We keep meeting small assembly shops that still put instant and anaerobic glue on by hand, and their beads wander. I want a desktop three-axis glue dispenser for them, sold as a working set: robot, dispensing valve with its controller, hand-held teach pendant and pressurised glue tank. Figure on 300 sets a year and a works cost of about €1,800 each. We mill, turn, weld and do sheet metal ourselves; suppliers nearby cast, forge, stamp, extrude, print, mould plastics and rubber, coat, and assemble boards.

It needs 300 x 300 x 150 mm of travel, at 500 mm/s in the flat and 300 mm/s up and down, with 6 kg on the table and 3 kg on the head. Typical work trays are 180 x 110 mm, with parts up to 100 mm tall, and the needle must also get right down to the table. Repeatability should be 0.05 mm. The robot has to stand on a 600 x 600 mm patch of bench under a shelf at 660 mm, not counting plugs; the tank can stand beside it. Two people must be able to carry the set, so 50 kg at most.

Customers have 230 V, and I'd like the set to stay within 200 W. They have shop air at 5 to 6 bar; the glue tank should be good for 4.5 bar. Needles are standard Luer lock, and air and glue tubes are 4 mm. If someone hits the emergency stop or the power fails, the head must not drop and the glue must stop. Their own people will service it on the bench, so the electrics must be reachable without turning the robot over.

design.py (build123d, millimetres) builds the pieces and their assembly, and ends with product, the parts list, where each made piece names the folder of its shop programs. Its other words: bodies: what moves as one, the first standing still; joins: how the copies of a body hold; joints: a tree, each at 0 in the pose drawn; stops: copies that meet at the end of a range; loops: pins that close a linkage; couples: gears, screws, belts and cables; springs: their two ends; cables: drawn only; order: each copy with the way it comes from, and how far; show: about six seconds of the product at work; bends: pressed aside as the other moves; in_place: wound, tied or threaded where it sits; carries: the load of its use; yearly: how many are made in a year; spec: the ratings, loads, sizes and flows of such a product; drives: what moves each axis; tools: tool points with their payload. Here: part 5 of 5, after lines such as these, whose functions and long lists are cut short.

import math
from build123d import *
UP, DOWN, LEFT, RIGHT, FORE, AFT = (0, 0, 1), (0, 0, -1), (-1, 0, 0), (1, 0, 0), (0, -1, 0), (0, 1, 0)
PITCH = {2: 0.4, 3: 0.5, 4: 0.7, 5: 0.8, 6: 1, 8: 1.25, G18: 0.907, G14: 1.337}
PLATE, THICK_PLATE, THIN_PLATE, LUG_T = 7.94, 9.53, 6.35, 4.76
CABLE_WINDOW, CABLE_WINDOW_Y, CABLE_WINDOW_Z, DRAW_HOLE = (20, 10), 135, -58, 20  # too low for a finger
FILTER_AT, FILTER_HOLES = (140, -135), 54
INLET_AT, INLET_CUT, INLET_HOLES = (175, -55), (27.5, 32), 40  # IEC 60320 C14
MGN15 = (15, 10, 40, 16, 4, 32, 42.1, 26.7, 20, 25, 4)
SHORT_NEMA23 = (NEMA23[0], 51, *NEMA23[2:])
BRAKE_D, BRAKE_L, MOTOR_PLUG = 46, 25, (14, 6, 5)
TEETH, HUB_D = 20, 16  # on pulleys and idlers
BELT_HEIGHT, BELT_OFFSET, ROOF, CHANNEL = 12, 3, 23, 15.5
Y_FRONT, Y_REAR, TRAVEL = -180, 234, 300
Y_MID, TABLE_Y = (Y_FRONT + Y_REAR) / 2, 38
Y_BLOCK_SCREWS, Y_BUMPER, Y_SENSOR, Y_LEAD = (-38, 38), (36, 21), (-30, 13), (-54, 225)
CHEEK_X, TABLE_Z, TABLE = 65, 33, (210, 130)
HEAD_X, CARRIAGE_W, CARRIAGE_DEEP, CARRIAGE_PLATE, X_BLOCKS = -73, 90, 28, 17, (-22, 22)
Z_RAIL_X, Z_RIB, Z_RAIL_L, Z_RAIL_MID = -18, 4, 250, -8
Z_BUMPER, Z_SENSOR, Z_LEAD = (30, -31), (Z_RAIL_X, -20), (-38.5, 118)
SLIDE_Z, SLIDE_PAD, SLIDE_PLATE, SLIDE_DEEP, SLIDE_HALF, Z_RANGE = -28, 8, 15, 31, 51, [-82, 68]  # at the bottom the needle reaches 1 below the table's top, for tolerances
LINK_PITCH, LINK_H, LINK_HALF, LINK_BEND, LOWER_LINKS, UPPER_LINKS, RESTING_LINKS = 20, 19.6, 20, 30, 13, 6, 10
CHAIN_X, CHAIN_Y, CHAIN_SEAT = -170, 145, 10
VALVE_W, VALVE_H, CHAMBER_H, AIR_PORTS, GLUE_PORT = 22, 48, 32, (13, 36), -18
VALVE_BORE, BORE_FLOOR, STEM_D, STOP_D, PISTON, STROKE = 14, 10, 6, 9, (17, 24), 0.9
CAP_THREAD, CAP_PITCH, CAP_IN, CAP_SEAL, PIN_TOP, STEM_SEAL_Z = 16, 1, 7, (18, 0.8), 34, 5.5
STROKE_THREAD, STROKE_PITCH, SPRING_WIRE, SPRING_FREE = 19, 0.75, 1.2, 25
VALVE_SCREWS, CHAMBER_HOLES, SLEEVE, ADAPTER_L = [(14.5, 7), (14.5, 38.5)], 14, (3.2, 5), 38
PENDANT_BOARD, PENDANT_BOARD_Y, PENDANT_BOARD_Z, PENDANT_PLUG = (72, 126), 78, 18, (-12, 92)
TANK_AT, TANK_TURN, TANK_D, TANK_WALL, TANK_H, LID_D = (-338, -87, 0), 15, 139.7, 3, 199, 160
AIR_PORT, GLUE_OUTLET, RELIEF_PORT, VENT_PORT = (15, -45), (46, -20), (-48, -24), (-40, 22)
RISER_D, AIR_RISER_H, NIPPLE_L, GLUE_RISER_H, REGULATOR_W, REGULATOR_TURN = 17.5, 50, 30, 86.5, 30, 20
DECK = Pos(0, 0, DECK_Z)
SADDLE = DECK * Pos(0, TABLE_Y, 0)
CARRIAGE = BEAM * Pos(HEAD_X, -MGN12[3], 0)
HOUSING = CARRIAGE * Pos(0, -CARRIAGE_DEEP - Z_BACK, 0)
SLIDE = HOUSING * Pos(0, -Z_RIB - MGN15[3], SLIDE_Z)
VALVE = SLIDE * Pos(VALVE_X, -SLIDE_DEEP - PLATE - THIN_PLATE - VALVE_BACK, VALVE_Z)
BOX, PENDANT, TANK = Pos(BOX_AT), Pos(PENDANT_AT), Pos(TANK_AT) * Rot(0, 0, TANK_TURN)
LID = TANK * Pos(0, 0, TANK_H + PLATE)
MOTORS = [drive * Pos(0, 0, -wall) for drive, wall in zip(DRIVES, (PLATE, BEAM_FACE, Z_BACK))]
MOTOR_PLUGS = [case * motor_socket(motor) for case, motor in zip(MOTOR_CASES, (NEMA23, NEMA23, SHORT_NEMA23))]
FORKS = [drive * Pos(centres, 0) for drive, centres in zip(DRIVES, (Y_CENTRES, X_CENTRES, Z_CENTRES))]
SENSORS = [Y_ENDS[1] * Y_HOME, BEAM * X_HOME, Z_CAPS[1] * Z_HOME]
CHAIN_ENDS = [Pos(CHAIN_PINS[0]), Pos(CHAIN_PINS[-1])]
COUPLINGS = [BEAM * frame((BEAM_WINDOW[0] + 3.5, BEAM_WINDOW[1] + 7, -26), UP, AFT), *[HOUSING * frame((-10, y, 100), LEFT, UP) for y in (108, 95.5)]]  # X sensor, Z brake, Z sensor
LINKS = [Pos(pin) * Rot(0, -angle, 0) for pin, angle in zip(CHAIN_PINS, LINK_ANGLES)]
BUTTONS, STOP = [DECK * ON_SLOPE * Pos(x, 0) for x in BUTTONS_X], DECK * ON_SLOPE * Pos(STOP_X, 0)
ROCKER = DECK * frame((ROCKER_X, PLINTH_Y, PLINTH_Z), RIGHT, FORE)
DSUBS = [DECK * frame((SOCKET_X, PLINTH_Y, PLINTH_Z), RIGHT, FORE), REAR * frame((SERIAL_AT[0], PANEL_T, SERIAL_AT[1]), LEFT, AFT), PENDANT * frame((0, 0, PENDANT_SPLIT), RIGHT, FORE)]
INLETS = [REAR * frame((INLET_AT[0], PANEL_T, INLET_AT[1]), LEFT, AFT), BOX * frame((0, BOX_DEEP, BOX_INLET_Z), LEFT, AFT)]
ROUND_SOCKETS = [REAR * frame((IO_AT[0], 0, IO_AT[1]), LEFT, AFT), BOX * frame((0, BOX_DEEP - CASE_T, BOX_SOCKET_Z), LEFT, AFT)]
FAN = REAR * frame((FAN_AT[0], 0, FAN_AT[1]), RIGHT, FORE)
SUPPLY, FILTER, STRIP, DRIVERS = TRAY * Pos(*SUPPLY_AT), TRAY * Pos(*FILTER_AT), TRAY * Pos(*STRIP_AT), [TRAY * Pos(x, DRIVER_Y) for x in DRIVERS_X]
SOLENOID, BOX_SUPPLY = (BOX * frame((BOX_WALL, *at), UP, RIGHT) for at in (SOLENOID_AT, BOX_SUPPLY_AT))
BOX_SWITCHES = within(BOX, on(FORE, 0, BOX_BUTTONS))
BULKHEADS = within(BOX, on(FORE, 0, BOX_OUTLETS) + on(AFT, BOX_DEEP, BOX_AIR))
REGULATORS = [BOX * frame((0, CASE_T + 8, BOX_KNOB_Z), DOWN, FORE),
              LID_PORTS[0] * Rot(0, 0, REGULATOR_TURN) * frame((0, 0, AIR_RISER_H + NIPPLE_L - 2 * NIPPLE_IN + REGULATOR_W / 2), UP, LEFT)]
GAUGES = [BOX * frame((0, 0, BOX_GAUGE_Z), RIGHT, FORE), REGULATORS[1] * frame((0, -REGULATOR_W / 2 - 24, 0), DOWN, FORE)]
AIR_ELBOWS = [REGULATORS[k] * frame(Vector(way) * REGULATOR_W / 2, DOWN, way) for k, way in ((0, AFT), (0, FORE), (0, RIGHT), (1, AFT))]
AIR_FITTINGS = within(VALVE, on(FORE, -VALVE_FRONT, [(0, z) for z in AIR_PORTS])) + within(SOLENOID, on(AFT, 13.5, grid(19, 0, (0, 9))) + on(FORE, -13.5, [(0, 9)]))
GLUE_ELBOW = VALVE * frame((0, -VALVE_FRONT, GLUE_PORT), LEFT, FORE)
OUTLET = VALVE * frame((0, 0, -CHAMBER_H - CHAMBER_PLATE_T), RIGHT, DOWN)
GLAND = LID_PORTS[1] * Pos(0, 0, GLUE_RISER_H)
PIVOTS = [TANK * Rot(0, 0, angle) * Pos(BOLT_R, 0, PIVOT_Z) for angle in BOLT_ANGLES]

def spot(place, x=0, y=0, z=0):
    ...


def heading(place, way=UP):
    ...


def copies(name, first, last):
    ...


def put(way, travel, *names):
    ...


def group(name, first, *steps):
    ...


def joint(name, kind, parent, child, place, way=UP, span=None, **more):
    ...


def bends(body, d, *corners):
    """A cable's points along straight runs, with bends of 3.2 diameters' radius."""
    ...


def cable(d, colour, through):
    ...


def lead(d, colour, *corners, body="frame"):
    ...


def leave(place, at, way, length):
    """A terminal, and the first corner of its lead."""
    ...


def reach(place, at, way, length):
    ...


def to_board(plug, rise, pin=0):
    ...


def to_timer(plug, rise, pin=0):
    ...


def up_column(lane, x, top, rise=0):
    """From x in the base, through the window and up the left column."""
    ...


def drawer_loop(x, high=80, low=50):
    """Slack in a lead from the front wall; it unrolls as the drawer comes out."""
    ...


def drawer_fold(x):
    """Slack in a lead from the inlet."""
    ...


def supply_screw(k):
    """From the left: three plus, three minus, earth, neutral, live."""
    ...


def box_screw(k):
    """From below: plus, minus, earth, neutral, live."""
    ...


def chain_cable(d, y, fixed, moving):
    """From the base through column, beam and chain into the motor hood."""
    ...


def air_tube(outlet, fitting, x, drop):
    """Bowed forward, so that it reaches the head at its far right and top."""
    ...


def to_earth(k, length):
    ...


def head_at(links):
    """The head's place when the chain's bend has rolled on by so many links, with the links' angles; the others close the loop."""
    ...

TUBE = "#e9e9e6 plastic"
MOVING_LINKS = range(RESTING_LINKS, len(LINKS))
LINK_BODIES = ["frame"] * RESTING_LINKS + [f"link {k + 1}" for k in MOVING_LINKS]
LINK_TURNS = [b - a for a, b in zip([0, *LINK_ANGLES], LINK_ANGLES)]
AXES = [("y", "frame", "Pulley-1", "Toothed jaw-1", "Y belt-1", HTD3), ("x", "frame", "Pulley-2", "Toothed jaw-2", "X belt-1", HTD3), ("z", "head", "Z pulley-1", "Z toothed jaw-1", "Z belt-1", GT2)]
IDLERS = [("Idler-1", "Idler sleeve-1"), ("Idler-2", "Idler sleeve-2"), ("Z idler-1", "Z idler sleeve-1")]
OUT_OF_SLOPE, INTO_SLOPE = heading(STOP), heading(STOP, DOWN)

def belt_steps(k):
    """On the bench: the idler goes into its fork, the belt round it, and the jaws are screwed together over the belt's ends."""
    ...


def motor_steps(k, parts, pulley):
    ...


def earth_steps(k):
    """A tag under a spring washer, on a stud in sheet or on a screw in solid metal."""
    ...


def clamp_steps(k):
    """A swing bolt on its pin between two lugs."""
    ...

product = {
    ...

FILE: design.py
    "joints": [  # the keys of pendant and timer, the vent and the relief valve move within their own pieces
        joint("y", "slide", "frame", "table", SADDLE * Pos(0, 0, MGN15[3] / 2), AFT, [Y_MID - TRAVEL / 2 - TABLE_Y, Y_MID + TRAVEL / 2 - TABLE_Y]),
        joint("x", "slide", "frame", "head", CARRIAGE, RIGHT, [-TRAVEL / 2 - HEAD_X, TRAVEL / 2 - HEAD_X]),
        joint("z", "slide", "head", "slide", SLIDE * Pos(Z_RAIL_X, 0), UP, Z_RANGE),
        joint("valve", "slide", "slide", "piston", VALVE * Pos(0, 0, PISTON[0]), UP, [0, STROKE]),
        joint("stroke", "screw", "slide", "stroke screw", VALVE * Pos(0, 0, VALVE_H), UP, [-360 * STROKE / STROKE_PITCH, 0], pitch=STROKE_PITCH,
              after={"stroke lock": 480}, holds_by=["Stroke lock nut-1", "Valve cap-1"]),
        joint("stroke lock", "screw", "stroke screw", "lock nut", VALVE * Pos(0, 0, VALVE_H + 3), UP, [0, 1530], pitch=STROKE_PITCH),
        *[joint(f"{axis} rotor", "hinge", body, f"{axis} rotor", motor) for (axis, body, *_), motor in zip(AXES, MOTORS)],
        *[joint(f"{axis} idler", "hinge", body, f"{axis} idler", fork * Pos(0, 0, BELT_HEIGHT)) for (axis, body, *_), fork in zip(AXES, FORKS)],
        *[joint(LINK_BODIES[k], "hinge", LINK_BODIES[k - 1], LINK_BODIES[k], LINKS[k], FORE, [-3 * (k > RESTING_LINKS) - LINK_TURNS[k], LINK_BEND + 3 - LINK_TURNS[k]], limp=True)
          for k in MOVING_LINKS],
        *[joint(f"button {k}", "slide", "frame", f"button {k}", button, DOWN, [0, 2.5]) for k, button in enumerate(BUTTONS, 1)],
        *[joint(name, "slide", "frame", name, button, DOWN, [0, 2.5]) for name, button in zip(("shot button", "power button"), BOX_SWITCHES)],  # the power button latches
        *[joint(f"pressure {k}", "hinge", body, f"knob {k}", regulator * Pos(0, 0, 20), holds_by=[f"Regulator knob-{k}", f"Regulator body-{k}"])
          for k, (regulator, body) in enumerate(zip(REGULATORS, ("frame", "lid")), 1)],  # several turns between the units' own stops, pushed in to lock
        joint("stop", "slide", "frame", "stop head", STOP, DOWN, [0, 4]),  # latches when pushed, and is twisted free
        joint("rocker", "hinge", "frame", "rocker", ROCKER, AFT, [-16, 0]),
        joint("fan", "hinge", "frame", "fan", FAN * Pos(0, 0, 8)),
        *[joint(f"swing bolt {k}", "hinge", "frame", f"swing bolt {k}", pivot, AFT, [0, swing], after={f"eye nut {k}": 720}, holds_by=[f"Lid washer-{k}", "Tank lid-1"])
          for k, (pivot, swing) in enumerate(zip(PIVOTS, (188, 186, 74)), 1)],  # two fall against the shell, the third onto the robot's base
        *[joint(f"eye nut {k}", "screw", f"swing bolt {k}", f"eye nut {k}", pivot * Pos(0, 0, 85), UP, [0, 9 * 360], pitch=PITCH[8], comes_out=True) for k, pivot in enumerate(PIVOTS, 1)],
        joint("lid", "slide", "frame", "lid", LID, UP, [0, TANK_H], loose=True, after={f"{name} {k}": turn for name, turn in (("eye nut", 720), ("swing bolt", 35)) for k in (1, 2, 3)}),
    ],
    "stops": [{"joint": "valve", "at": STROKE, "between": ["Valve piston-1", "Stroke screw-1"]}, {"joint": "valve", "at": 0, "between": ["Valve piston-1", "Valve body-1"]}],
    "bends": [["Diaphragm-1", "Valve body-1"]],
    "loops": [{"between": [LINK_BODIES[-1], "head"], "at": spot(CHAIN_ENDS[1]), "axis": AFT}],
    "couples": [
        *[{"follows": f"{axis} rotor", "drive": axis, "ratio": -360 / (TEETH * size[0]), "between": [pulley, jaw], "belt": belt}
          for axis, _, pulley, jaw, belt, size in AXES],  # the rotor leads, and the belt pulls the jaws along
        *[{"follows": f"{axis} idler", "drive": f"{axis} rotor", "between": [wheel, pulley], "belt": belt} for (axis, _, pulley, _, belt, _), (wheel, _) in zip(AXES, IDLERS)],
    ],
    "springs": [{"copy": "Valve spring-1", "from": ["piston", spot(VALVE, z=PISTON[1])], "to": ["slide", spot(VALVE, z=VALVE_H - CAP_IN)]}],
    # Rated thrust is half the holding torque over the pulley's pitch radius; at 6400 steps a turn a step is 0.0094 mm on X and Y, 0.0063 on Z.
    # The Z driver is set to 2 A, for 0.7 N m. With full payload that leaves 6 m/s2 for X and Y, and 2 m/s2 for Z going up; the brake holds 78 N against 42.
    # Each belt run is tensioned to 35 N: 70 N on the shaft, 20 or less from the motor's face, where 75 N are allowed.
    "drives": [
        {"joint": "y", "by": ["Motor stator-1", "Motor rotor-1"], "rated": 62, "peak": 125, "speed": 500},
        {"joint": "x", "by": ["Motor stator-2", "Motor rotor-2"], "rated": 62, "peak": 125, "speed": 500},
        {"joint": "z", "by": ["Z motor stator-1", "Z motor rotor-1"], "rated": 54, "peak": 108, "speed": 300, "brake": True},
        {"joint": "valve", "by": ["Valve body-1", "Valve piston-1"], "rated": 51, "peak": 86, "speed": 60},  # 4.1 to 6.9 bar on 125 mm2, of which the spring takes 39 N
    ],
    "tools": [{"on": "Tool plate-1", "at": spot(OUTLET, z=ADAPTER_L + 23), "payload_kg": 3}, {"on": "Table-1", "at": spot(SADDLE, z=TABLE_Z + THICK_PLATE), "payload_kg": 6}],
    "carries": [{"on": ["Table-1"], "newtons": 60}, {"on": ["Tool plate-1"], "newtons": 30}],
    # 230 V, 1 A: fused inlet, two-pole rocker, filter, supply; tray, rear panel, front wall and deck each have an earth lead and tag.
    # 24 V, 8.8 A from the supply to the motion board (0.6 A), which feeds the fan (0.08 A), the Z brake (0.29 A) and, into optocouplers, three home sensors, two buttons,
    #   the stop's second contact and the Z driver's alarm output. Its power relay feeds the X and Y drivers over the terminal strip (2.8 A a phase) and the Z driver (2 A); 5 A in all.
    # The reset button latches a relay through the stop's first contact. The stop, or a supply under 22 V, drops it: brake and valve solenoid lose their supply at once,
    #   the drivers 0.2 s later. Capacitors keep the Z driver up for 35 ms after a mains failure; the brake has closed in 20, and opens only while that driver is ready.
    # 5 V, 0.2 A from the motion board: its processor, the drivers' step inputs and the pendant.
    # X motor and X sensor leads rise in the left column; Z motor, Z brake and Z sensor leads go on through the drag chain, tied at both its ends. Each has a plug at its unit.
    # The valve controller has its own fused inlet, switch and 24 V, 0.6 A supply for the timer board and the solenoid (0.13 A). Two cores of its cord go to
    #   an optocoupler, which is dark with the robot off; the other two take the solenoid's supply through the latching relay.
    # On each board, two leads have plugs of one series and pin count only if their pin-out is the same.
    "cables": [
        # mains
        lead(2.4, "brown", spot(INLETS[0], -7, 3, -32), *drawer_fold(INLET_AT[0] + 7), *reach(ROCKER, (10, 5.5, -26), DOWN, 20)),
        lead(2.4, "blue", spot(INLETS[0], 7, 3, -32), *drawer_fold(INLET_AT[0] - 7), *reach(ROCKER, (10, -5.5, -26), DOWN, 26)),
        lead(2.4, "brown", *leave(ROCKER, (0, 5.5, -26), DOWN, 27), *drawer_loop(FILTER_AT[0] + 10, low=60), *reach(FILTER, (10, -26, 14), FORE, 14)),
        lead(2.4, "blue", *leave(ROCKER, (0, -5.5, -26), DOWN, 27), *drawer_loop(FILTER_AT[0] - 10, low=60), *reach(FILTER, (-10, -26, 14), FORE, 14)),
        lead(2.4, "brown", *leave(FILTER, (10, 26, 14), AFT, 12), *reach(SUPPLY, supply_screw(8), FORE, 20)),
        lead(2.4, "blue", *leave(FILTER, (-10, 26, 14), AFT, 12), *reach(SUPPLY, supply_screw(7), FORE, 20)),
        lead(2.4, "green", *leave(INLETS[0], (0, 7, -32), DOWN, 20), *to_earth(0, 14)),
        lead(2.4, "green", *leave(INLETS[0], (0, 7, -32), DOWN, 10), (150, 205, 52), *to_earth(2, 22)),
        lead(2.4, "green", *to_earth(0, 28)[::-1], (194, -85, 55), *reach(SUPPLY, supply_screw(6), FORE, 25)),
        lead(2.4, "green", *leave(SUPPLY, supply_screw(6), FORE, 14), (158, -64, 60), (158, 110, 60), (158, 110, 80), (158, -182, 80), *to_earth(4, 20)),
        lead(2.4, "green", *to_earth(4, 10)[::-1], (190, -185, 70), (150, -130, 110), *to_earth(5, 30)),
        # 24 V
        lead(2.8, "red", *leave(SUPPLY, supply_screw(0), FORE, 50), (20, -150, 66), *to_board("supply", 35, 2)),
        lead(2.8, "black", *leave(SUPPLY, supply_screw(3), FORE, 50), (20, -156, 66), *to_board("supply", 35, -2)),
        lead(2.8, "red", *to_board("drives", 29, 4)[::-1], (20, -168, 60), *reach(STRIP, (12, -6, 16.5), FORE, 27)),
        lead(2.8, "black", *to_board("drives", 25)[::-1], (10, -162, 56), *reach(STRIP, (-12, -6, 16.5), FORE, 21)),
        *[lead(2.4, colour, *leave(STRIP, (x + 8 * k, 6, 16.5), AFT, 20), spot(STRIP, x + 8 * k, 60, 88 + 3 * k), spot(STRIP, x + 8 * k, 170 + y, 88 + 3 * k), *reach(DRIVERS[2 - k], (0, y, 75.5), UP, 12.5 + 3 * k))
          for colour, x, y, ways in (("black", -20, 14, (0, 1, 2)), ("red", 4, 19, (0, 2))) for k in ways],
        lead(2.4, "red", *to_board("drives", 70, -4)[::-1], spot(DRIVERS[1], 28, 19, 91), *reach(DRIVERS[1], (0, 19, 75.5), UP, 15.5)),
        # signals in the base
        *[lead(4, "grey", *leave(driver, (0, -28, 75.5), UP, 16), spot(driver, 0, -85, 91.5), *to_board(plug, 30)) for driver, plug in zip(DRIVERS, ("X step", "Z step", "Y step"))],
        *[lead(1.5, "grey", *leave(button, (4.5 * s, 0, -37), DOWN, 24 + 5 * k + s), *drawer_loop(4 * k + s - 3), *to_board(plug, 19, pin))
          for k, (button, plug, pins) in enumerate(zip(BUTTONS, ("start", "reset", "purge"), ((-1, 1), (-3, 0), (-1, 1)))) for s, pin in zip((-1, 1), pins)],
        lead(4, "grey", *leave(STOP, (0, 0, -47), DOWN, 25), *drawer_loop(-8), *to_board("stop", 19)),
        lead(4, "grey", *leave(DSUBS[0], (0, 0, -9), DOWN, 25), *drawer_loop(-13), *to_board("pendant", 19)),
        lead(3, "grey", *leave(DSUBS[1], (0, 0, -9), DOWN, 70), (-138, 120, 50), (-138, -100, 62), *to_board("serial", 33)),
        lead(3, "grey", *leave(ROUND_SOCKETS[0], (0, 0, -10), DOWN, 60), (-134, 120, 70), (-134, -100, 70), *to_board("valve", 41)),
        lead(3, "black", *leave(FAN, (30, -15, 8), RIGHT, 12), (-58, 190, 45), (-82, 130, 45), (-82, -35, 45), *to_board("fan", 16)),
        # Y motor and sensor
        lead(5, "grey", *leave(DRIVERS[2], (0, 37, 75.5), UP, 18), (-90, 180, 114), (-90, 180, 73), (-90, 130, 73), (-55, 130, 73), *reach(MOTOR_PLUGS[0], (0, 0, MOTOR_PLUG[2]), UP, 25)),
        lead(2.5, "grey", spot(SENSORS[0], -17.5, 0, 5), *leave(DECK, (*Y_LEAD, 6), DOWN, 33), (-25, 150, 103), (-25, -45, 60), *to_board("Y home", 31)),
        # X motor and sensor
        lead(5, "grey", *leave(DRIVERS[0], (0, 37, 75.5), UP, 18), (-165, 222, 114), (-165, 222, 72), *up_column(-6.5, -165, 425), (80, CABLE_WINDOW_Y - 6.5, 425), *reach(MOTOR_PLUGS[1], (0, 0, MOTOR_PLUG[2]), UP, 25)),
        lead(2.5, "grey", *to_board("X home", 45)[::-1], (-196, -50, 76), *up_column(7, -196, spot(COUPLINGS[0], -12)[2], 3.5)),
        lead(2.5, "grey", *leave(COUPLINGS[0], (12, 0, 0), RIGHT, 44), *reach(SENSORS[1], (-17.5, 0, 5.5), LEFT, 30.5)),
        # Z motor, brake and sensor
        chain_cable(6, -3.5, [*leave(DRIVERS[1], (0, 37, 75.5), UP, 20), (-150, 222, 116), (-150, 222, 72), *up_column(0, -150, 436)],
                    [(-52, CHAIN_Y - 3.5, 530), (-111, CHAIN_Y - 3.5, 530), *reach(MOTOR_PLUGS[2], (0, 0, MOTOR_PLUG[2]), UP, 22)]),
        chain_cable(3, 1.5, [*to_board("brake", 56)[::-1], (-200, -56, 84), *up_column(4.8, -200, 444, -4)], [(-52, CHAIN_Y + 1.5, 548), *reach(COUPLINGS[1], (-12, 0, 0), LEFT, 26)]),
        lead(3, "grey", *leave(COUPLINGS[1], (12, 0, 0), RIGHT, 10), *reach(MOTORS[2], (0, -BRAKE_D / 2, -SHORT_NEMA23[1] - 15), FORE, 26), body="head"),
        chain_cable(2.5, 4.5, [*to_board("Z home", 36)[::-1], (-190, -42, 66), *up_column(8, -190, 452, -4)], reach(COUPLINGS[2], (-12, 0, 0), LEFT, 19)),
        lead(2.5, "grey", *leave(COUPLINGS[2], (12, 0, 0), RIGHT, 16), *leave(HOUSING, (Z_LEAD[0], 30, Z_LEAD[1]), FORE, 44), spot(SENSORS[2], -17.5, 0, 4.5), body="head"),
        # pendant and trigger cords
        cable(6, "#e8801c rubber", [["frame", spot(DSUBS[2], z=46), FORE], ["frame", [149, -268, 100], [0, -0.3, -0.95]], ["frame", [147, -335, 3], FORE], ["frame", [30, -410, 3], LEFT],
                                    ["frame", [-98, -345, 3], [-0.5, 0.87, 0]], ["frame", spot(DSUBS[0], z=46), AFT]]),
        *[lead(1.3, "grey", *leave(DSUBS[2], (x, 0, -9), DOWN, 6), spot(PENDANT, x, 24, 6), spot(PENDANT, x + PENDANT_PLUG[0], 50, 6), *reach(PENDANT * Pos(*PENDANT_PLUG), (x, 0, PENDANT_BOARD_Z - 1), DOWN, 11)) for x in (-3.75, -1.25, 1.25, 3.75)],
        lead(5, "black", *leave(ROUND_SOCKETS[0], (0, 0, 36), UP, 20), *reach(ROUND_SOCKETS[1], (0, 0, 36), UP, 40)),
        # in the valve controller
        lead(2, "brown", *leave(INLETS[1], (-7, 3, -32), DOWN, 20), *reach(BOX_SWITCHES[1], (4.5, 0, -37), DOWN, 15)),
        lead(2, "brown", *leave(BOX_SWITCHES[1], (-4.5, 0, -37), DOWN, 12), *reach(BOX_SUPPLY, box_screw(4), UP, 18)),
        lead(2, "blue", *leave(INLETS[1], (7, 3, -32), DOWN, 8), *reach(BOX_SUPPLY, box_screw(3), UP, 12)),
        lead(2, "green", *leave(INLETS[1], (0, 7, -32), DOWN, 8), spot(BOX, 0, 110, 215), *to_earth(1, 59)),
        lead(2, "green", *to_earth(1, 9)[::-1], spot(BOX, -4, 130, 165), *reach(BOX_SUPPLY, box_screw(2), UP, 14)),
        lead(2, "green", *leave(BOX_SUPPLY, box_screw(2), UP, 34), spot(BOX, 30, 80, 215), *to_earth(3, 59)),
        *[lead(2, colour, *leave(BOX_SUPPLY, box_screw(k), UP, 20), *to_timer("supply", 20, 4 * k - 2)) for k, colour in enumerate(("red", "black"))],
        lead(3, "black", *leave(SOLENOID, (55, 11, 9), AFT, 20), *to_timer("solenoid", 20)),
        lead(3, "grey", *leave(ROUND_SOCKETS[1], (0, 0, -10), DOWN, 30), *to_timer("trigger", 30)),
        *[lead(1.5, "grey", *leave(BOX_SWITCHES[0], (4.5 * s, 0, -37), DOWN, 9 - s), *to_timer("shot", 33 - s, -s)) for s in (-1, 1)],
        # air and glue
        *[lead(4, "blue", *leave(union, (0, 0, -19), DOWN, 25), *reach(AIR_ELBOWS[0], (21, y, 11), RIGHT, 25)) for union, y in zip(BULKHEADS[2:], (-5, 5))],
        lead(4, "blue", *leave(AIR_ELBOWS[1], (21, 0, 11), RIGHT, 12), spot(BOX, 2, 65, 50), spot(BOX, 2, 138, 60), *reach(AIR_FITTINGS[4], (0, 0, 16), UP, 18)),
        lead(4, "blue", *leave(AIR_ELBOWS[2], (21, 0, 11), RIGHT, 30), spot(BOX, 12, 64, 60), *reach(GAUGES[0], (0, 0, -46), DOWN, 18)),
        lead(4, "blue", *leave(AIR_FITTINGS[2], (0, 0, 16), UP, 13), spot(BOX, -33, 48, 45), *reach(BULKHEADS[0], (0, 0, -19), DOWN, 28)),
        lead(4, "blue", *leave(AIR_FITTINGS[3], (0, 0, 16), UP, 20), *reach(BULKHEADS[1], (0, 0, -19), DOWN, 22)),
        air_tube(BULKHEADS[0], AIR_FITTINGS[1], -13, 14),
        air_tube(BULKHEADS[1], AIR_FITTINGS[0], -1, 20),
        cable(4, TUBE, bends("frame", 8, *leave(BULKHEADS[2], (0, 0, 8), UP, 45), (-300, 278, 2), (-312, 20, 2), (-312, 5, 270), *reach(AIR_ELBOWS[3], (21, 0, 11), RIGHT, 22))),
        cable(4, TUBE, [["lid", spot(TANK, *GLUE_OUTLET, 14), UP], ["lid", spot(GLAND, z=-GLUE_RISER_H - 10), UP],
                        ["lid", spot(GLAND, z=17), UP], ["lid", spot(GLAND, 10, -28, 30), [0.48, -0.87, 0.12]], ["frame", [-236, -200, 340], [0.3, -0.93, 0.2]], ["frame", [-175, -268, 363], [1, 0, 0.1]],
                        ["slide", spot(GLUE_ELBOW, 42, 0, 45), [-0.1, 0.99, -0.1]], ["slide", spot(GLUE_ELBOW, 21, 0, 11), RIGHT]]),
    ],
    "order": [
        # base
        {"put": ["Front wall-1"]}, *earth_steps(5),
        put(OUT_OF_SLOPE, 50, "Button body-1", "Button-1"), put(OUT_OF_SLOPE, 50, "Button body-2", "Button-2"), put(OUT_OF_SLOPE, 50, "Button body-3", "Button-3"),
        put(OUT_OF_SLOPE, 40, "Stop body-1", "Stop head-1"),
        put(INTO_SLOPE, 45, *copies("Button nut", 1, 3), "Stop nut-1"), put(INTO_SLOPE, 20, "Stop contacts-1"),
        put(FORE, 45, "Rocker housing-1", "Rocker-1"), put(FORE, 30, "Data socket-1"), put(FORE, 30, *copies("Jack screw", 1, 2)),
        group("left side", ["Left wall-1"], put(RIGHT, 30, "Window grommet-1"), put(LEFT, 20, *copies("Column dowel", 1, 2)), put(FORE, 30, "Left corner cap-1"), put(FORE, 70, *copies("Corner screw", 1, 2))), put(LEFT, 50, "@left side"), put(LEFT, 30, *copies("Front wall screw", 1, 3)),
        group("right side", ["Right wall-1"], put(RIGHT, 20, *copies("Column dowel", 3, 4)), put(FORE, 30, "Right corner cap-1"), put(FORE, 70, *copies("Corner screw", 3, 4))), put(RIGHT, 50, "@right side"), put(RIGHT, 30, *copies("Front wall screw", 4, 6)),
        group("deck", ["Deck-1"], put(DOWN, 20, *copies("Deck dowel", 1, 2))), put(UP, 20, "@deck"), put(DOWN, 120, *copies("Deck screw", 1, 8)), *earth_steps(6),
        # Y axis
        put(UP, 30, "Y rail-1", "Y rail-2", "Cable bush-1"), put(UP, 30, *copies("Y rail screw", 1, 20)), put(AFT, 260, "Y block-1", "Y block-3"), put(AFT, 220, "Y block-2", "Y block-4"),
        motor_steps(1, ["Motor caps-1", "Motor stator-1", "Motor rotor-1"], "Pulley-1"), put(DOWN, 140, "@motor 1"), put(DOWN, 120, *copies("Washer", 1, 4)), put(DOWN, 120, *copies("Motor screw", 1, 4)), put(LEFT, 15, "Motor plug-1"),
        group("Y rear end", ["Y rear block-1"], put(FORE, 20, "Home sensor-1", "Bumper-2"), put(FORE, 20, *copies("Sensor screw", 1, 2))), put(UP, 40, "@Y rear end"),
        group("Y front end", ["Y front block-1"], put(AFT, 20, "Bumper-1")), put(UP, 40, "@Y front end"), put(DOWN, 130, *copies("Y end screw", 1, 4)),
        belt_steps(1), put(UP, 40, "@belt 1"), put(FORE, 30, *copies("Tension screw", 1, 2), "Tension lock screw-1"),
        group("saddle", ["Saddle-1"], put(AFT, 20, "Home flag-1"), put(AFT, 20, *copies("Flag screw", 1, 2))), put(UP, 40, "@saddle"), put(UP, 30, *copies("Saddle screw", 1, 16), *copies("Jaw screw", 1, 2)),
        put(UP, 40, *copies("Table cheek", 1, 2)), put(LEFT, 30, *copies("Cheek screw", 1, 3)), put(RIGHT, 30, *copies("Cheek screw", 4, 6)),
        put(UP, 40, "Y cover-1"), put(FORE, 20, *copies("Y cover screw", 1, 2)), put(AFT, 20, *copies("Y cover screw", 3, 4)), put(UP, 20, "Table-1"), put(UP, 30, *copies("Table screw", 1, 4)),
        # bridge and X axis
        put(LEFT, 30, "Left column-1"), put(LEFT, 50, *copies("Column bolt", 1, 4)), put(RIGHT, 30, "Right column-1"), put(RIGHT, 50, *copies("Column bolt", 5, 8)),
        put(UP, 20, *copies("Beam dowel", 1, 2)), put(UP, 30, "Beam-1"), put(UP, 120, *copies("Beam bolt", 1, 4)), {"put": ["Beam grommet-1"], "path": [[0, 0, 10], [-30, 0, 0]]}, {"put": ["Beam bush-1"], "path": [[0, 0, -10], [-85, 0, 0]]},
        put(FORE, 40, "X rail-1", "X rail-2", "Cable bush-2"), put(FORE, 40, *copies("X rail screw", 1, 32)), put(LEFT, 240, "X block-2", "X block-4"), put(LEFT, 200, "X block-1", "X block-3"),
        motor_steps(2, ["Motor caps-2", "Motor stator-2", "Motor rotor-2"], "Pulley-2"), put(AFT, 110, "@motor 2"), put(AFT, 80, *copies("Washer", 5, 8)), put(AFT, 80, *copies("Motor screw", 5, 8)),
        {"put": ["Motor plug-2"], "path": [[-10, 0, 0], [0, 30, 0]]}, put(LEFT, 30, "Lead coupling-1", "Column plug-1"), {"put": ["Cable tie-1"], "in_place": "tied"},
        group("X left end", ["X left block-1"], put(RIGHT, 20, "Home sensor-2", "Bumper-3"), put(RIGHT, 20, *copies("Sensor screw", 3, 4))), put(FORE, 40, "@X left end"),
        group("X right end", ["X right block-1"], put(LEFT, 20, "Bumper-4")), put(FORE, 40, "@X right end"), put(FORE, 50, *copies("X end screw", 1, 4)),
        belt_steps(2), put(FORE, 40, "@belt 2"), put(LEFT, 50, *copies("X tension screw", 1, 2), "Tension lock screw-2"),
        group("carriage", ["X carriage-1"], put(LEFT, 20, "Home flag-2"), put(LEFT, 20, *copies("Flag screw", 3, 4)), put(FORE, 20, *copies("Housing dowel", 1, 2))),
        put(FORE, 40, "@carriage"), put(FORE, 40, *copies("Carriage screw", 1, 16), *copies("Jaw screw", 3, 4)),
        put(FORE, 30, "Beam cover-1"), put(FORE, 30, *copies("Beam cover screw", 1, 4)), put(AFT, 20, "Motor hatch-1"), put(AFT, 20, *copies("Hatch screw", 1, 4)),
        put(LEFT, 40, "Left end plate-1"), put(LEFT, 20, *copies("End plate screw", 1, 3)), put(RIGHT, 40, "Right end plate-1"), put(RIGHT, 20, *copies("End plate screw", 4, 6)), put(UP, 20, *copies("End top screw", 1, 4)),
        # Z axis
        put(FORE, 30, "Z housing-1"), put(FORE, 60, *copies("Housing screw", 1, 4)),
        put(FORE, 50, "Z rail-1", "Cable bush-3"), put(FORE, 60, *copies("Z rail screw", 1, 6)), put(UP, 240, "Z block-1"), put(UP, 160, "Z block-2"),
        motor_steps(3, ["Z motor caps-1", "Z motor stator-1", "Z motor rotor-1", "Z brake-1"], "Z pulley-1"), put(AFT, 50, "@motor 3"),
        put(AFT, 80, *copies("Washer", 9, 12)), put(AFT, 80, *copies("Z motor screw", 1, 4)), put(LEFT, 15, "Motor plug-3"),
        group("Z top end", ["Z top cap-1"], put(DOWN, 20, "Home sensor-3", "Bumper-6"), put(DOWN, 20, *copies("Sensor screw", 5, 6))), put(UP, 40, "@Z top end"), put(UP, 30, *copies("Z cap screw", 4, 6)),
        belt_steps(3), put(FORE, 50, "@belt 3"),
        group("Z bottom end", ["Z bottom cap-1"], put(UP, 20, "Bumper-5")), put(DOWN, 30, "@Z bottom end"), put(DOWN, 30, *copies("Z cap screw", 1, 3)), put(DOWN, 30, *copies("Tension screw", 3, 4), "Tension lock screw-3"),
        group("slide", ["Z slide-1"], put(UP, 20, "Home flag-3"), put(UP, 20, *copies("Flag screw", 5, 6))), put(FORE, 40, "@slide"), put(FORE, 40, *copies("Slide screw", 1, 8), *copies("Jaw screw", 5, 6)),
        put(FORE, 30, "Z cover-1"), put(FORE, 30, *copies("Z cover screw", 1, 4)),
        group("hood", ["Motor hood-1"], put(DOWN, 70, *copies("Clinch nut", 1, 2), "Hood bush-1"), {"put": ["Cable tie-2"], "in_place": "tied"}), put(UP, 40, *copies("Lead coupling", 2, 3)),
        put(UP, 80, "@hood"), put(LEFT, 20, *copies("Hood screw", 1, 2)), put(RIGHT, 20, *copies("Hood screw", 3, 4)),
        put(UP, 30, "Chain fixed end-1", "Chain moving end-1"), put(UP, 30, *copies("Chain screw", 1, 4)),
        *[{"put": [link], "in_place": "opened"} for link in copies("Drag chain link", 1, len(LINKS))],  # the chain comes whole, and snaps onto its end brackets
        # electrics
        group("floor", ["Floor-1"], put(DOWN, 20, *copies("Foot", 1, 4)), put(UP, 20, *copies("Foot nut", 1, 4))), put(DOWN, 30, "@floor"), put(DOWN, 30, *copies("Floor screw", 1, 12)),
        group("rear panel", ["Rear panel-1"], put(AFT, 40, "Mains inlet-1", "Data socket-2"), put(AFT, 20, *copies("Inlet screw", 1, 2), *copies("Jack screw", 3, 4)), put(FORE, 40, *copies("Panel nut", 1, 4)), *earth_steps(3),
              put(FORE, 30, "Fan frame-1", "Fan rotor-1"), put(AFT, 30, *copies("Fan screw", 1, 4)), put(FORE, 30, *copies("Fan nut", 1, 4), "Trigger socket-1"), put(AFT, 20, "Trigger socket nut-1")),
        group("drawer", ["Tray-1"], put(DOWN, 20, *copies("Standoff", 1, 6), *copies("Tray nut", 1, 10)), put(FORE, 20, *copies("Tray nut", 11, 12)), *earth_steps(1),
              put(UP, 30, "Power supply-1", *copies("Stepper driver", 1, 3), "Terminal strip-1", "Motion board-1"), put(UP, 30, "Mains filter-1", *copies("Filter terminals", 1, 2)),
              put(DOWN, 30, *copies("Washer", 13, 16)), put(DOWN, 30, *copies("Supply screw", 1, 4)), put(UP, 90, *copies("Unit screw", 1, 10), *copies("Board screw", 1, 6)),
              put(AFT, 50, "@rear panel"), put(AFT, 20, *copies("Tray screw", 1, 2))),
        put(AFT, 470, "@drawer"), put(AFT, 20, *copies("Rear screw", 1, 4)),
        # valve
        group("piston", ["Valve piston-1"], put(DOWN, 15, "Stem seal-1"), put(UP, 20, "Piston seal-1")),
        group("adjuster", ["Stroke screw-1"], put(DOWN, 25, "Stroke lock nut-1")),
        group("diaphragm", ["Diaphragm stud-1"], put(DOWN, 10, "Diaphragm-1")),
        group("valve", ["Valve body-1"], put(UP, 60, "@piston"), put(UP, 40, "Valve spring-1"), put(UP, 20, "Cap seal-1"), put(UP, 20, "Valve cap-1"), put(UP, 30, "@adjuster"),
              put(FORE, 20, *copies("Air fitting", 1, 2)), put(DOWN, 20, "@diaphragm"),
              put(DOWN, 55, "Fluid chamber-1"), put(DOWN, 40, *copies("Chamber sleeve", 1, 4), "Outlet seal-1"), put(DOWN, 20, "Chamber plate-1"), put(DOWN, 60, *copies("Chamber screw", 1, 4)),
              put(FORE, 10, "Inlet seal-1"), put(FORE, 20, "Glue elbow-1"), put(DOWN, 30, "Luer adapter-1"), put(DOWN, 20, "Needle hub-1", "Needle-1")),
        group("tool", ["Tool plate-1"], put(FORE, 20, *copies("Bracket dowel", 1, 2)), put(FORE, 20, "Valve bracket-1"), put(FORE, 25, *copies("Bracket screw", 1, 2))),
        put(FORE, 20, "@tool"), put(FORE, 20, *copies("Tool plate screw", 1, 8)), put(FORE, 30, "@valve"), put(RIGHT, 20, *copies("Valve screw", 1, 2)),
        # valve controller
        group("timer", ["Timer board-1"], put(FORE, 20, "Time display-1", *copies("Set key", 1, 4), "Lamp-1")),
        group("regulator", ["Regulator body-1", "Regulator knob-1"], put(UP, 20, "Port plug-1"), *[put(heading(place), 20, elbow) for place, elbow in zip(AIR_ELBOWS, ("Branch elbow-1", *copies("Air elbow", 1, 2)))]),
        group("solenoid", ["Solenoid valve-1"], put(FORE, 20, *copies("Air fitting", 3, 4)), put(AFT, 20, "Air fitting-5")),
        group("cover", ["Controller cover-1"], *earth_steps(4)),
        group("controller", ["Controller chassis-1"], put(LEFT, 20, *copies("Clinch nut", 3, 6)), put(FORE, 20, *copies("Standoff", 7, 10)),
              put(FORE, 30, *copies("Bulkhead union", 1, 2)), put(AFT, 30, *copies("Bulkhead nut", 1, 2), *copies("Bulkhead union", 3, 4)), put(FORE, 30, *copies("Bulkhead nut", 3, 4)),
              put(FORE, 50, "Shot button body-1", "Shot button-1"), put(FORE, 50, "Power button body-1", "Power button-1"), put(AFT, 45, "Shot button nut-1", "Power button nut-1"),
              {"put": ["@timer"], "path": [[0, 50, 0], [90, 0, 0]]}, put(AFT, 20, *copies("Board screw", 7, 10)),
              {"put": ["@regulator"], "path": [[0, 60, 0], [90, 0, 0]]}, put(FORE, 40, "Regulator panel nut-1"),
              put(FORE, 45, "Gauge case-1", "Gauge dial-1", "Gauge pointer-1"), put(AFT, 40, "Gauge clamp-1"), put(AFT, 20, "Gauge adapter-1"),
              put(RIGHT, 90, "@solenoid"), put(LEFT, 30, *copies("Solenoid screw", 1, 2)), put(RIGHT, 70, *copies("Small nut", 1, 2)),
              put(RIGHT, 90, "Controller supply-1"), put(LEFT, 20, *copies("Controller supply screw", 1, 2)), *earth_steps(2),
              put(FORE, 20, "Trigger socket-2"), put(AFT, 40, "Trigger socket nut-2", "Mains inlet-2"), put(AFT, 20, *copies("Inlet screw", 3, 4)), put(FORE, 15, *copies("Panel nut", 5, 6)),
              put(RIGHT, 90, "@cover"), put(RIGHT, 20, *copies("Controller screw", 1, 4)), put(LEFT, 20, *copies("Controller foot", 1, 4))),
        put(AFT, 220, "@controller"), put(UP, 12, *copies("Controller deck screw", 1, 2)), put(AFT, 30, *copies("Trigger plug", 1, 2)),
        # pendant
        group("pendant board", ["Pendant board-1"], put(UP, 20, "Screen-1")),
        group("pendant top", ["Pendant top-1"], put(DOWN, 30, "Keypad-1"), put(DOWN, 30, "@pendant board"), put(DOWN, 30, *copies("Pendant board screw", 1, 4))),
        group("pendant", ["Pendant bottom-1"], put(FORE, 20, "Data socket-3"), put(FORE, 20, *copies("Jack screw", 5, 6)), put(AFT, 15, *copies("Small nut", 3, 4)), put(UP, 30, "@pendant top"), put(DOWN, 30, *copies("Shell screw", 1, 4))),
        put(UP, 60, "@pendant"), put(FORE, 30, *copies("Pendant plug", 1, 2)),
        # tank
        group("tank regulator", ["Regulator body-2", "Regulator knob-2"], put(heading(REGULATORS[1]), 40, "Regulator ring-1"),
              put(heading(GAUGES[1]), 20, "Gauge case-2", "Gauge dial-2", "Gauge pointer-2"), put(heading(AIR_ELBOWS[3]), 20, "Air elbow-3"), put(UP, 20, "Port plug-2")),
        group("lid", ["Tank lid-1"], put(UP, 10, *copies("Port washer", 1, 4)), put(UP, 20, "Air riser-1"), put(UP, 15, "Regulator nipple-1"), put(UP, 20, "@tank regulator"), put(UP, 30, "Glue riser-1", "Vent valve-1"), put(UP, 15, "Relief valve-1", "Relief cap-1"), put(UP, 20, "Tube gland-1")),
        group("tank", ["Tank shell-1"], put(DOWN, 20, "Tank bottom-1"), put(UP, 20, "Tank rim-1"), *[put(heading(pivot, RIGHT), 20, *copies("Tank lug", 2 * k + 1, 2 * k + 2)) for k, pivot in enumerate(PIVOTS)],
              *clamp_steps(1), *clamp_steps(2), *clamp_steps(3), put(UP, 220, "Glue bottle-1"), put(UP, 40, "Lid seal-1"), put(UP, 40, "@lid"), put(UP, 30, *copies("Lid washer", 1, 3)), put(UP, 30, *copies("Eye nut", 1, 3))),
        put(LEFT, 60, "@tank"),
    ],
    "show": [
        {"move": {**head_at(0), "y": -28, "z": -20}, "seconds": 0.5},
        {"move": {"z": Z_RANGE[0] + 2}, "seconds": 0.5},  # the needle is 1 above the table
        {"move": {"valve": STROKE}, "seconds": 0.1},
        *[{"move": head_at(links), "seconds": 0.35, "steady": True} for links in (1, 2, 3)],
        {"move": {"y": -108}, "seconds": 0.7, "steady": True},
        *[{"move": head_at(links), "seconds": 0.35, "steady": True} for links in (2, 1, 0)],
        {"move": {"y": -28}, "seconds": 0.7, "steady": True},
        {"move": {"valve": 0}, "seconds": 0.1},
        {"move": {"z": Z_RANGE[1], "y": -155}, "seconds": 1},
        {"move": {"z": 0, "y": 0}, "seconds": 0.8},
    ],
    "spec": {"grams": 41350, "volts": 230, "watts": 200, "loads": [{"in": "Tank shell-1", "bar": 4.5}],
             "flows": [{"of": "glue", "bar": 4.5, "in": spot(GLUE_ELBOW, 18, 0, 11), "out": spot(OUTLET, z=ADAPTER_L), "open": {"valve": STROKE}, "shut": {"valve": 0}, "bore": 0.5}]},
}
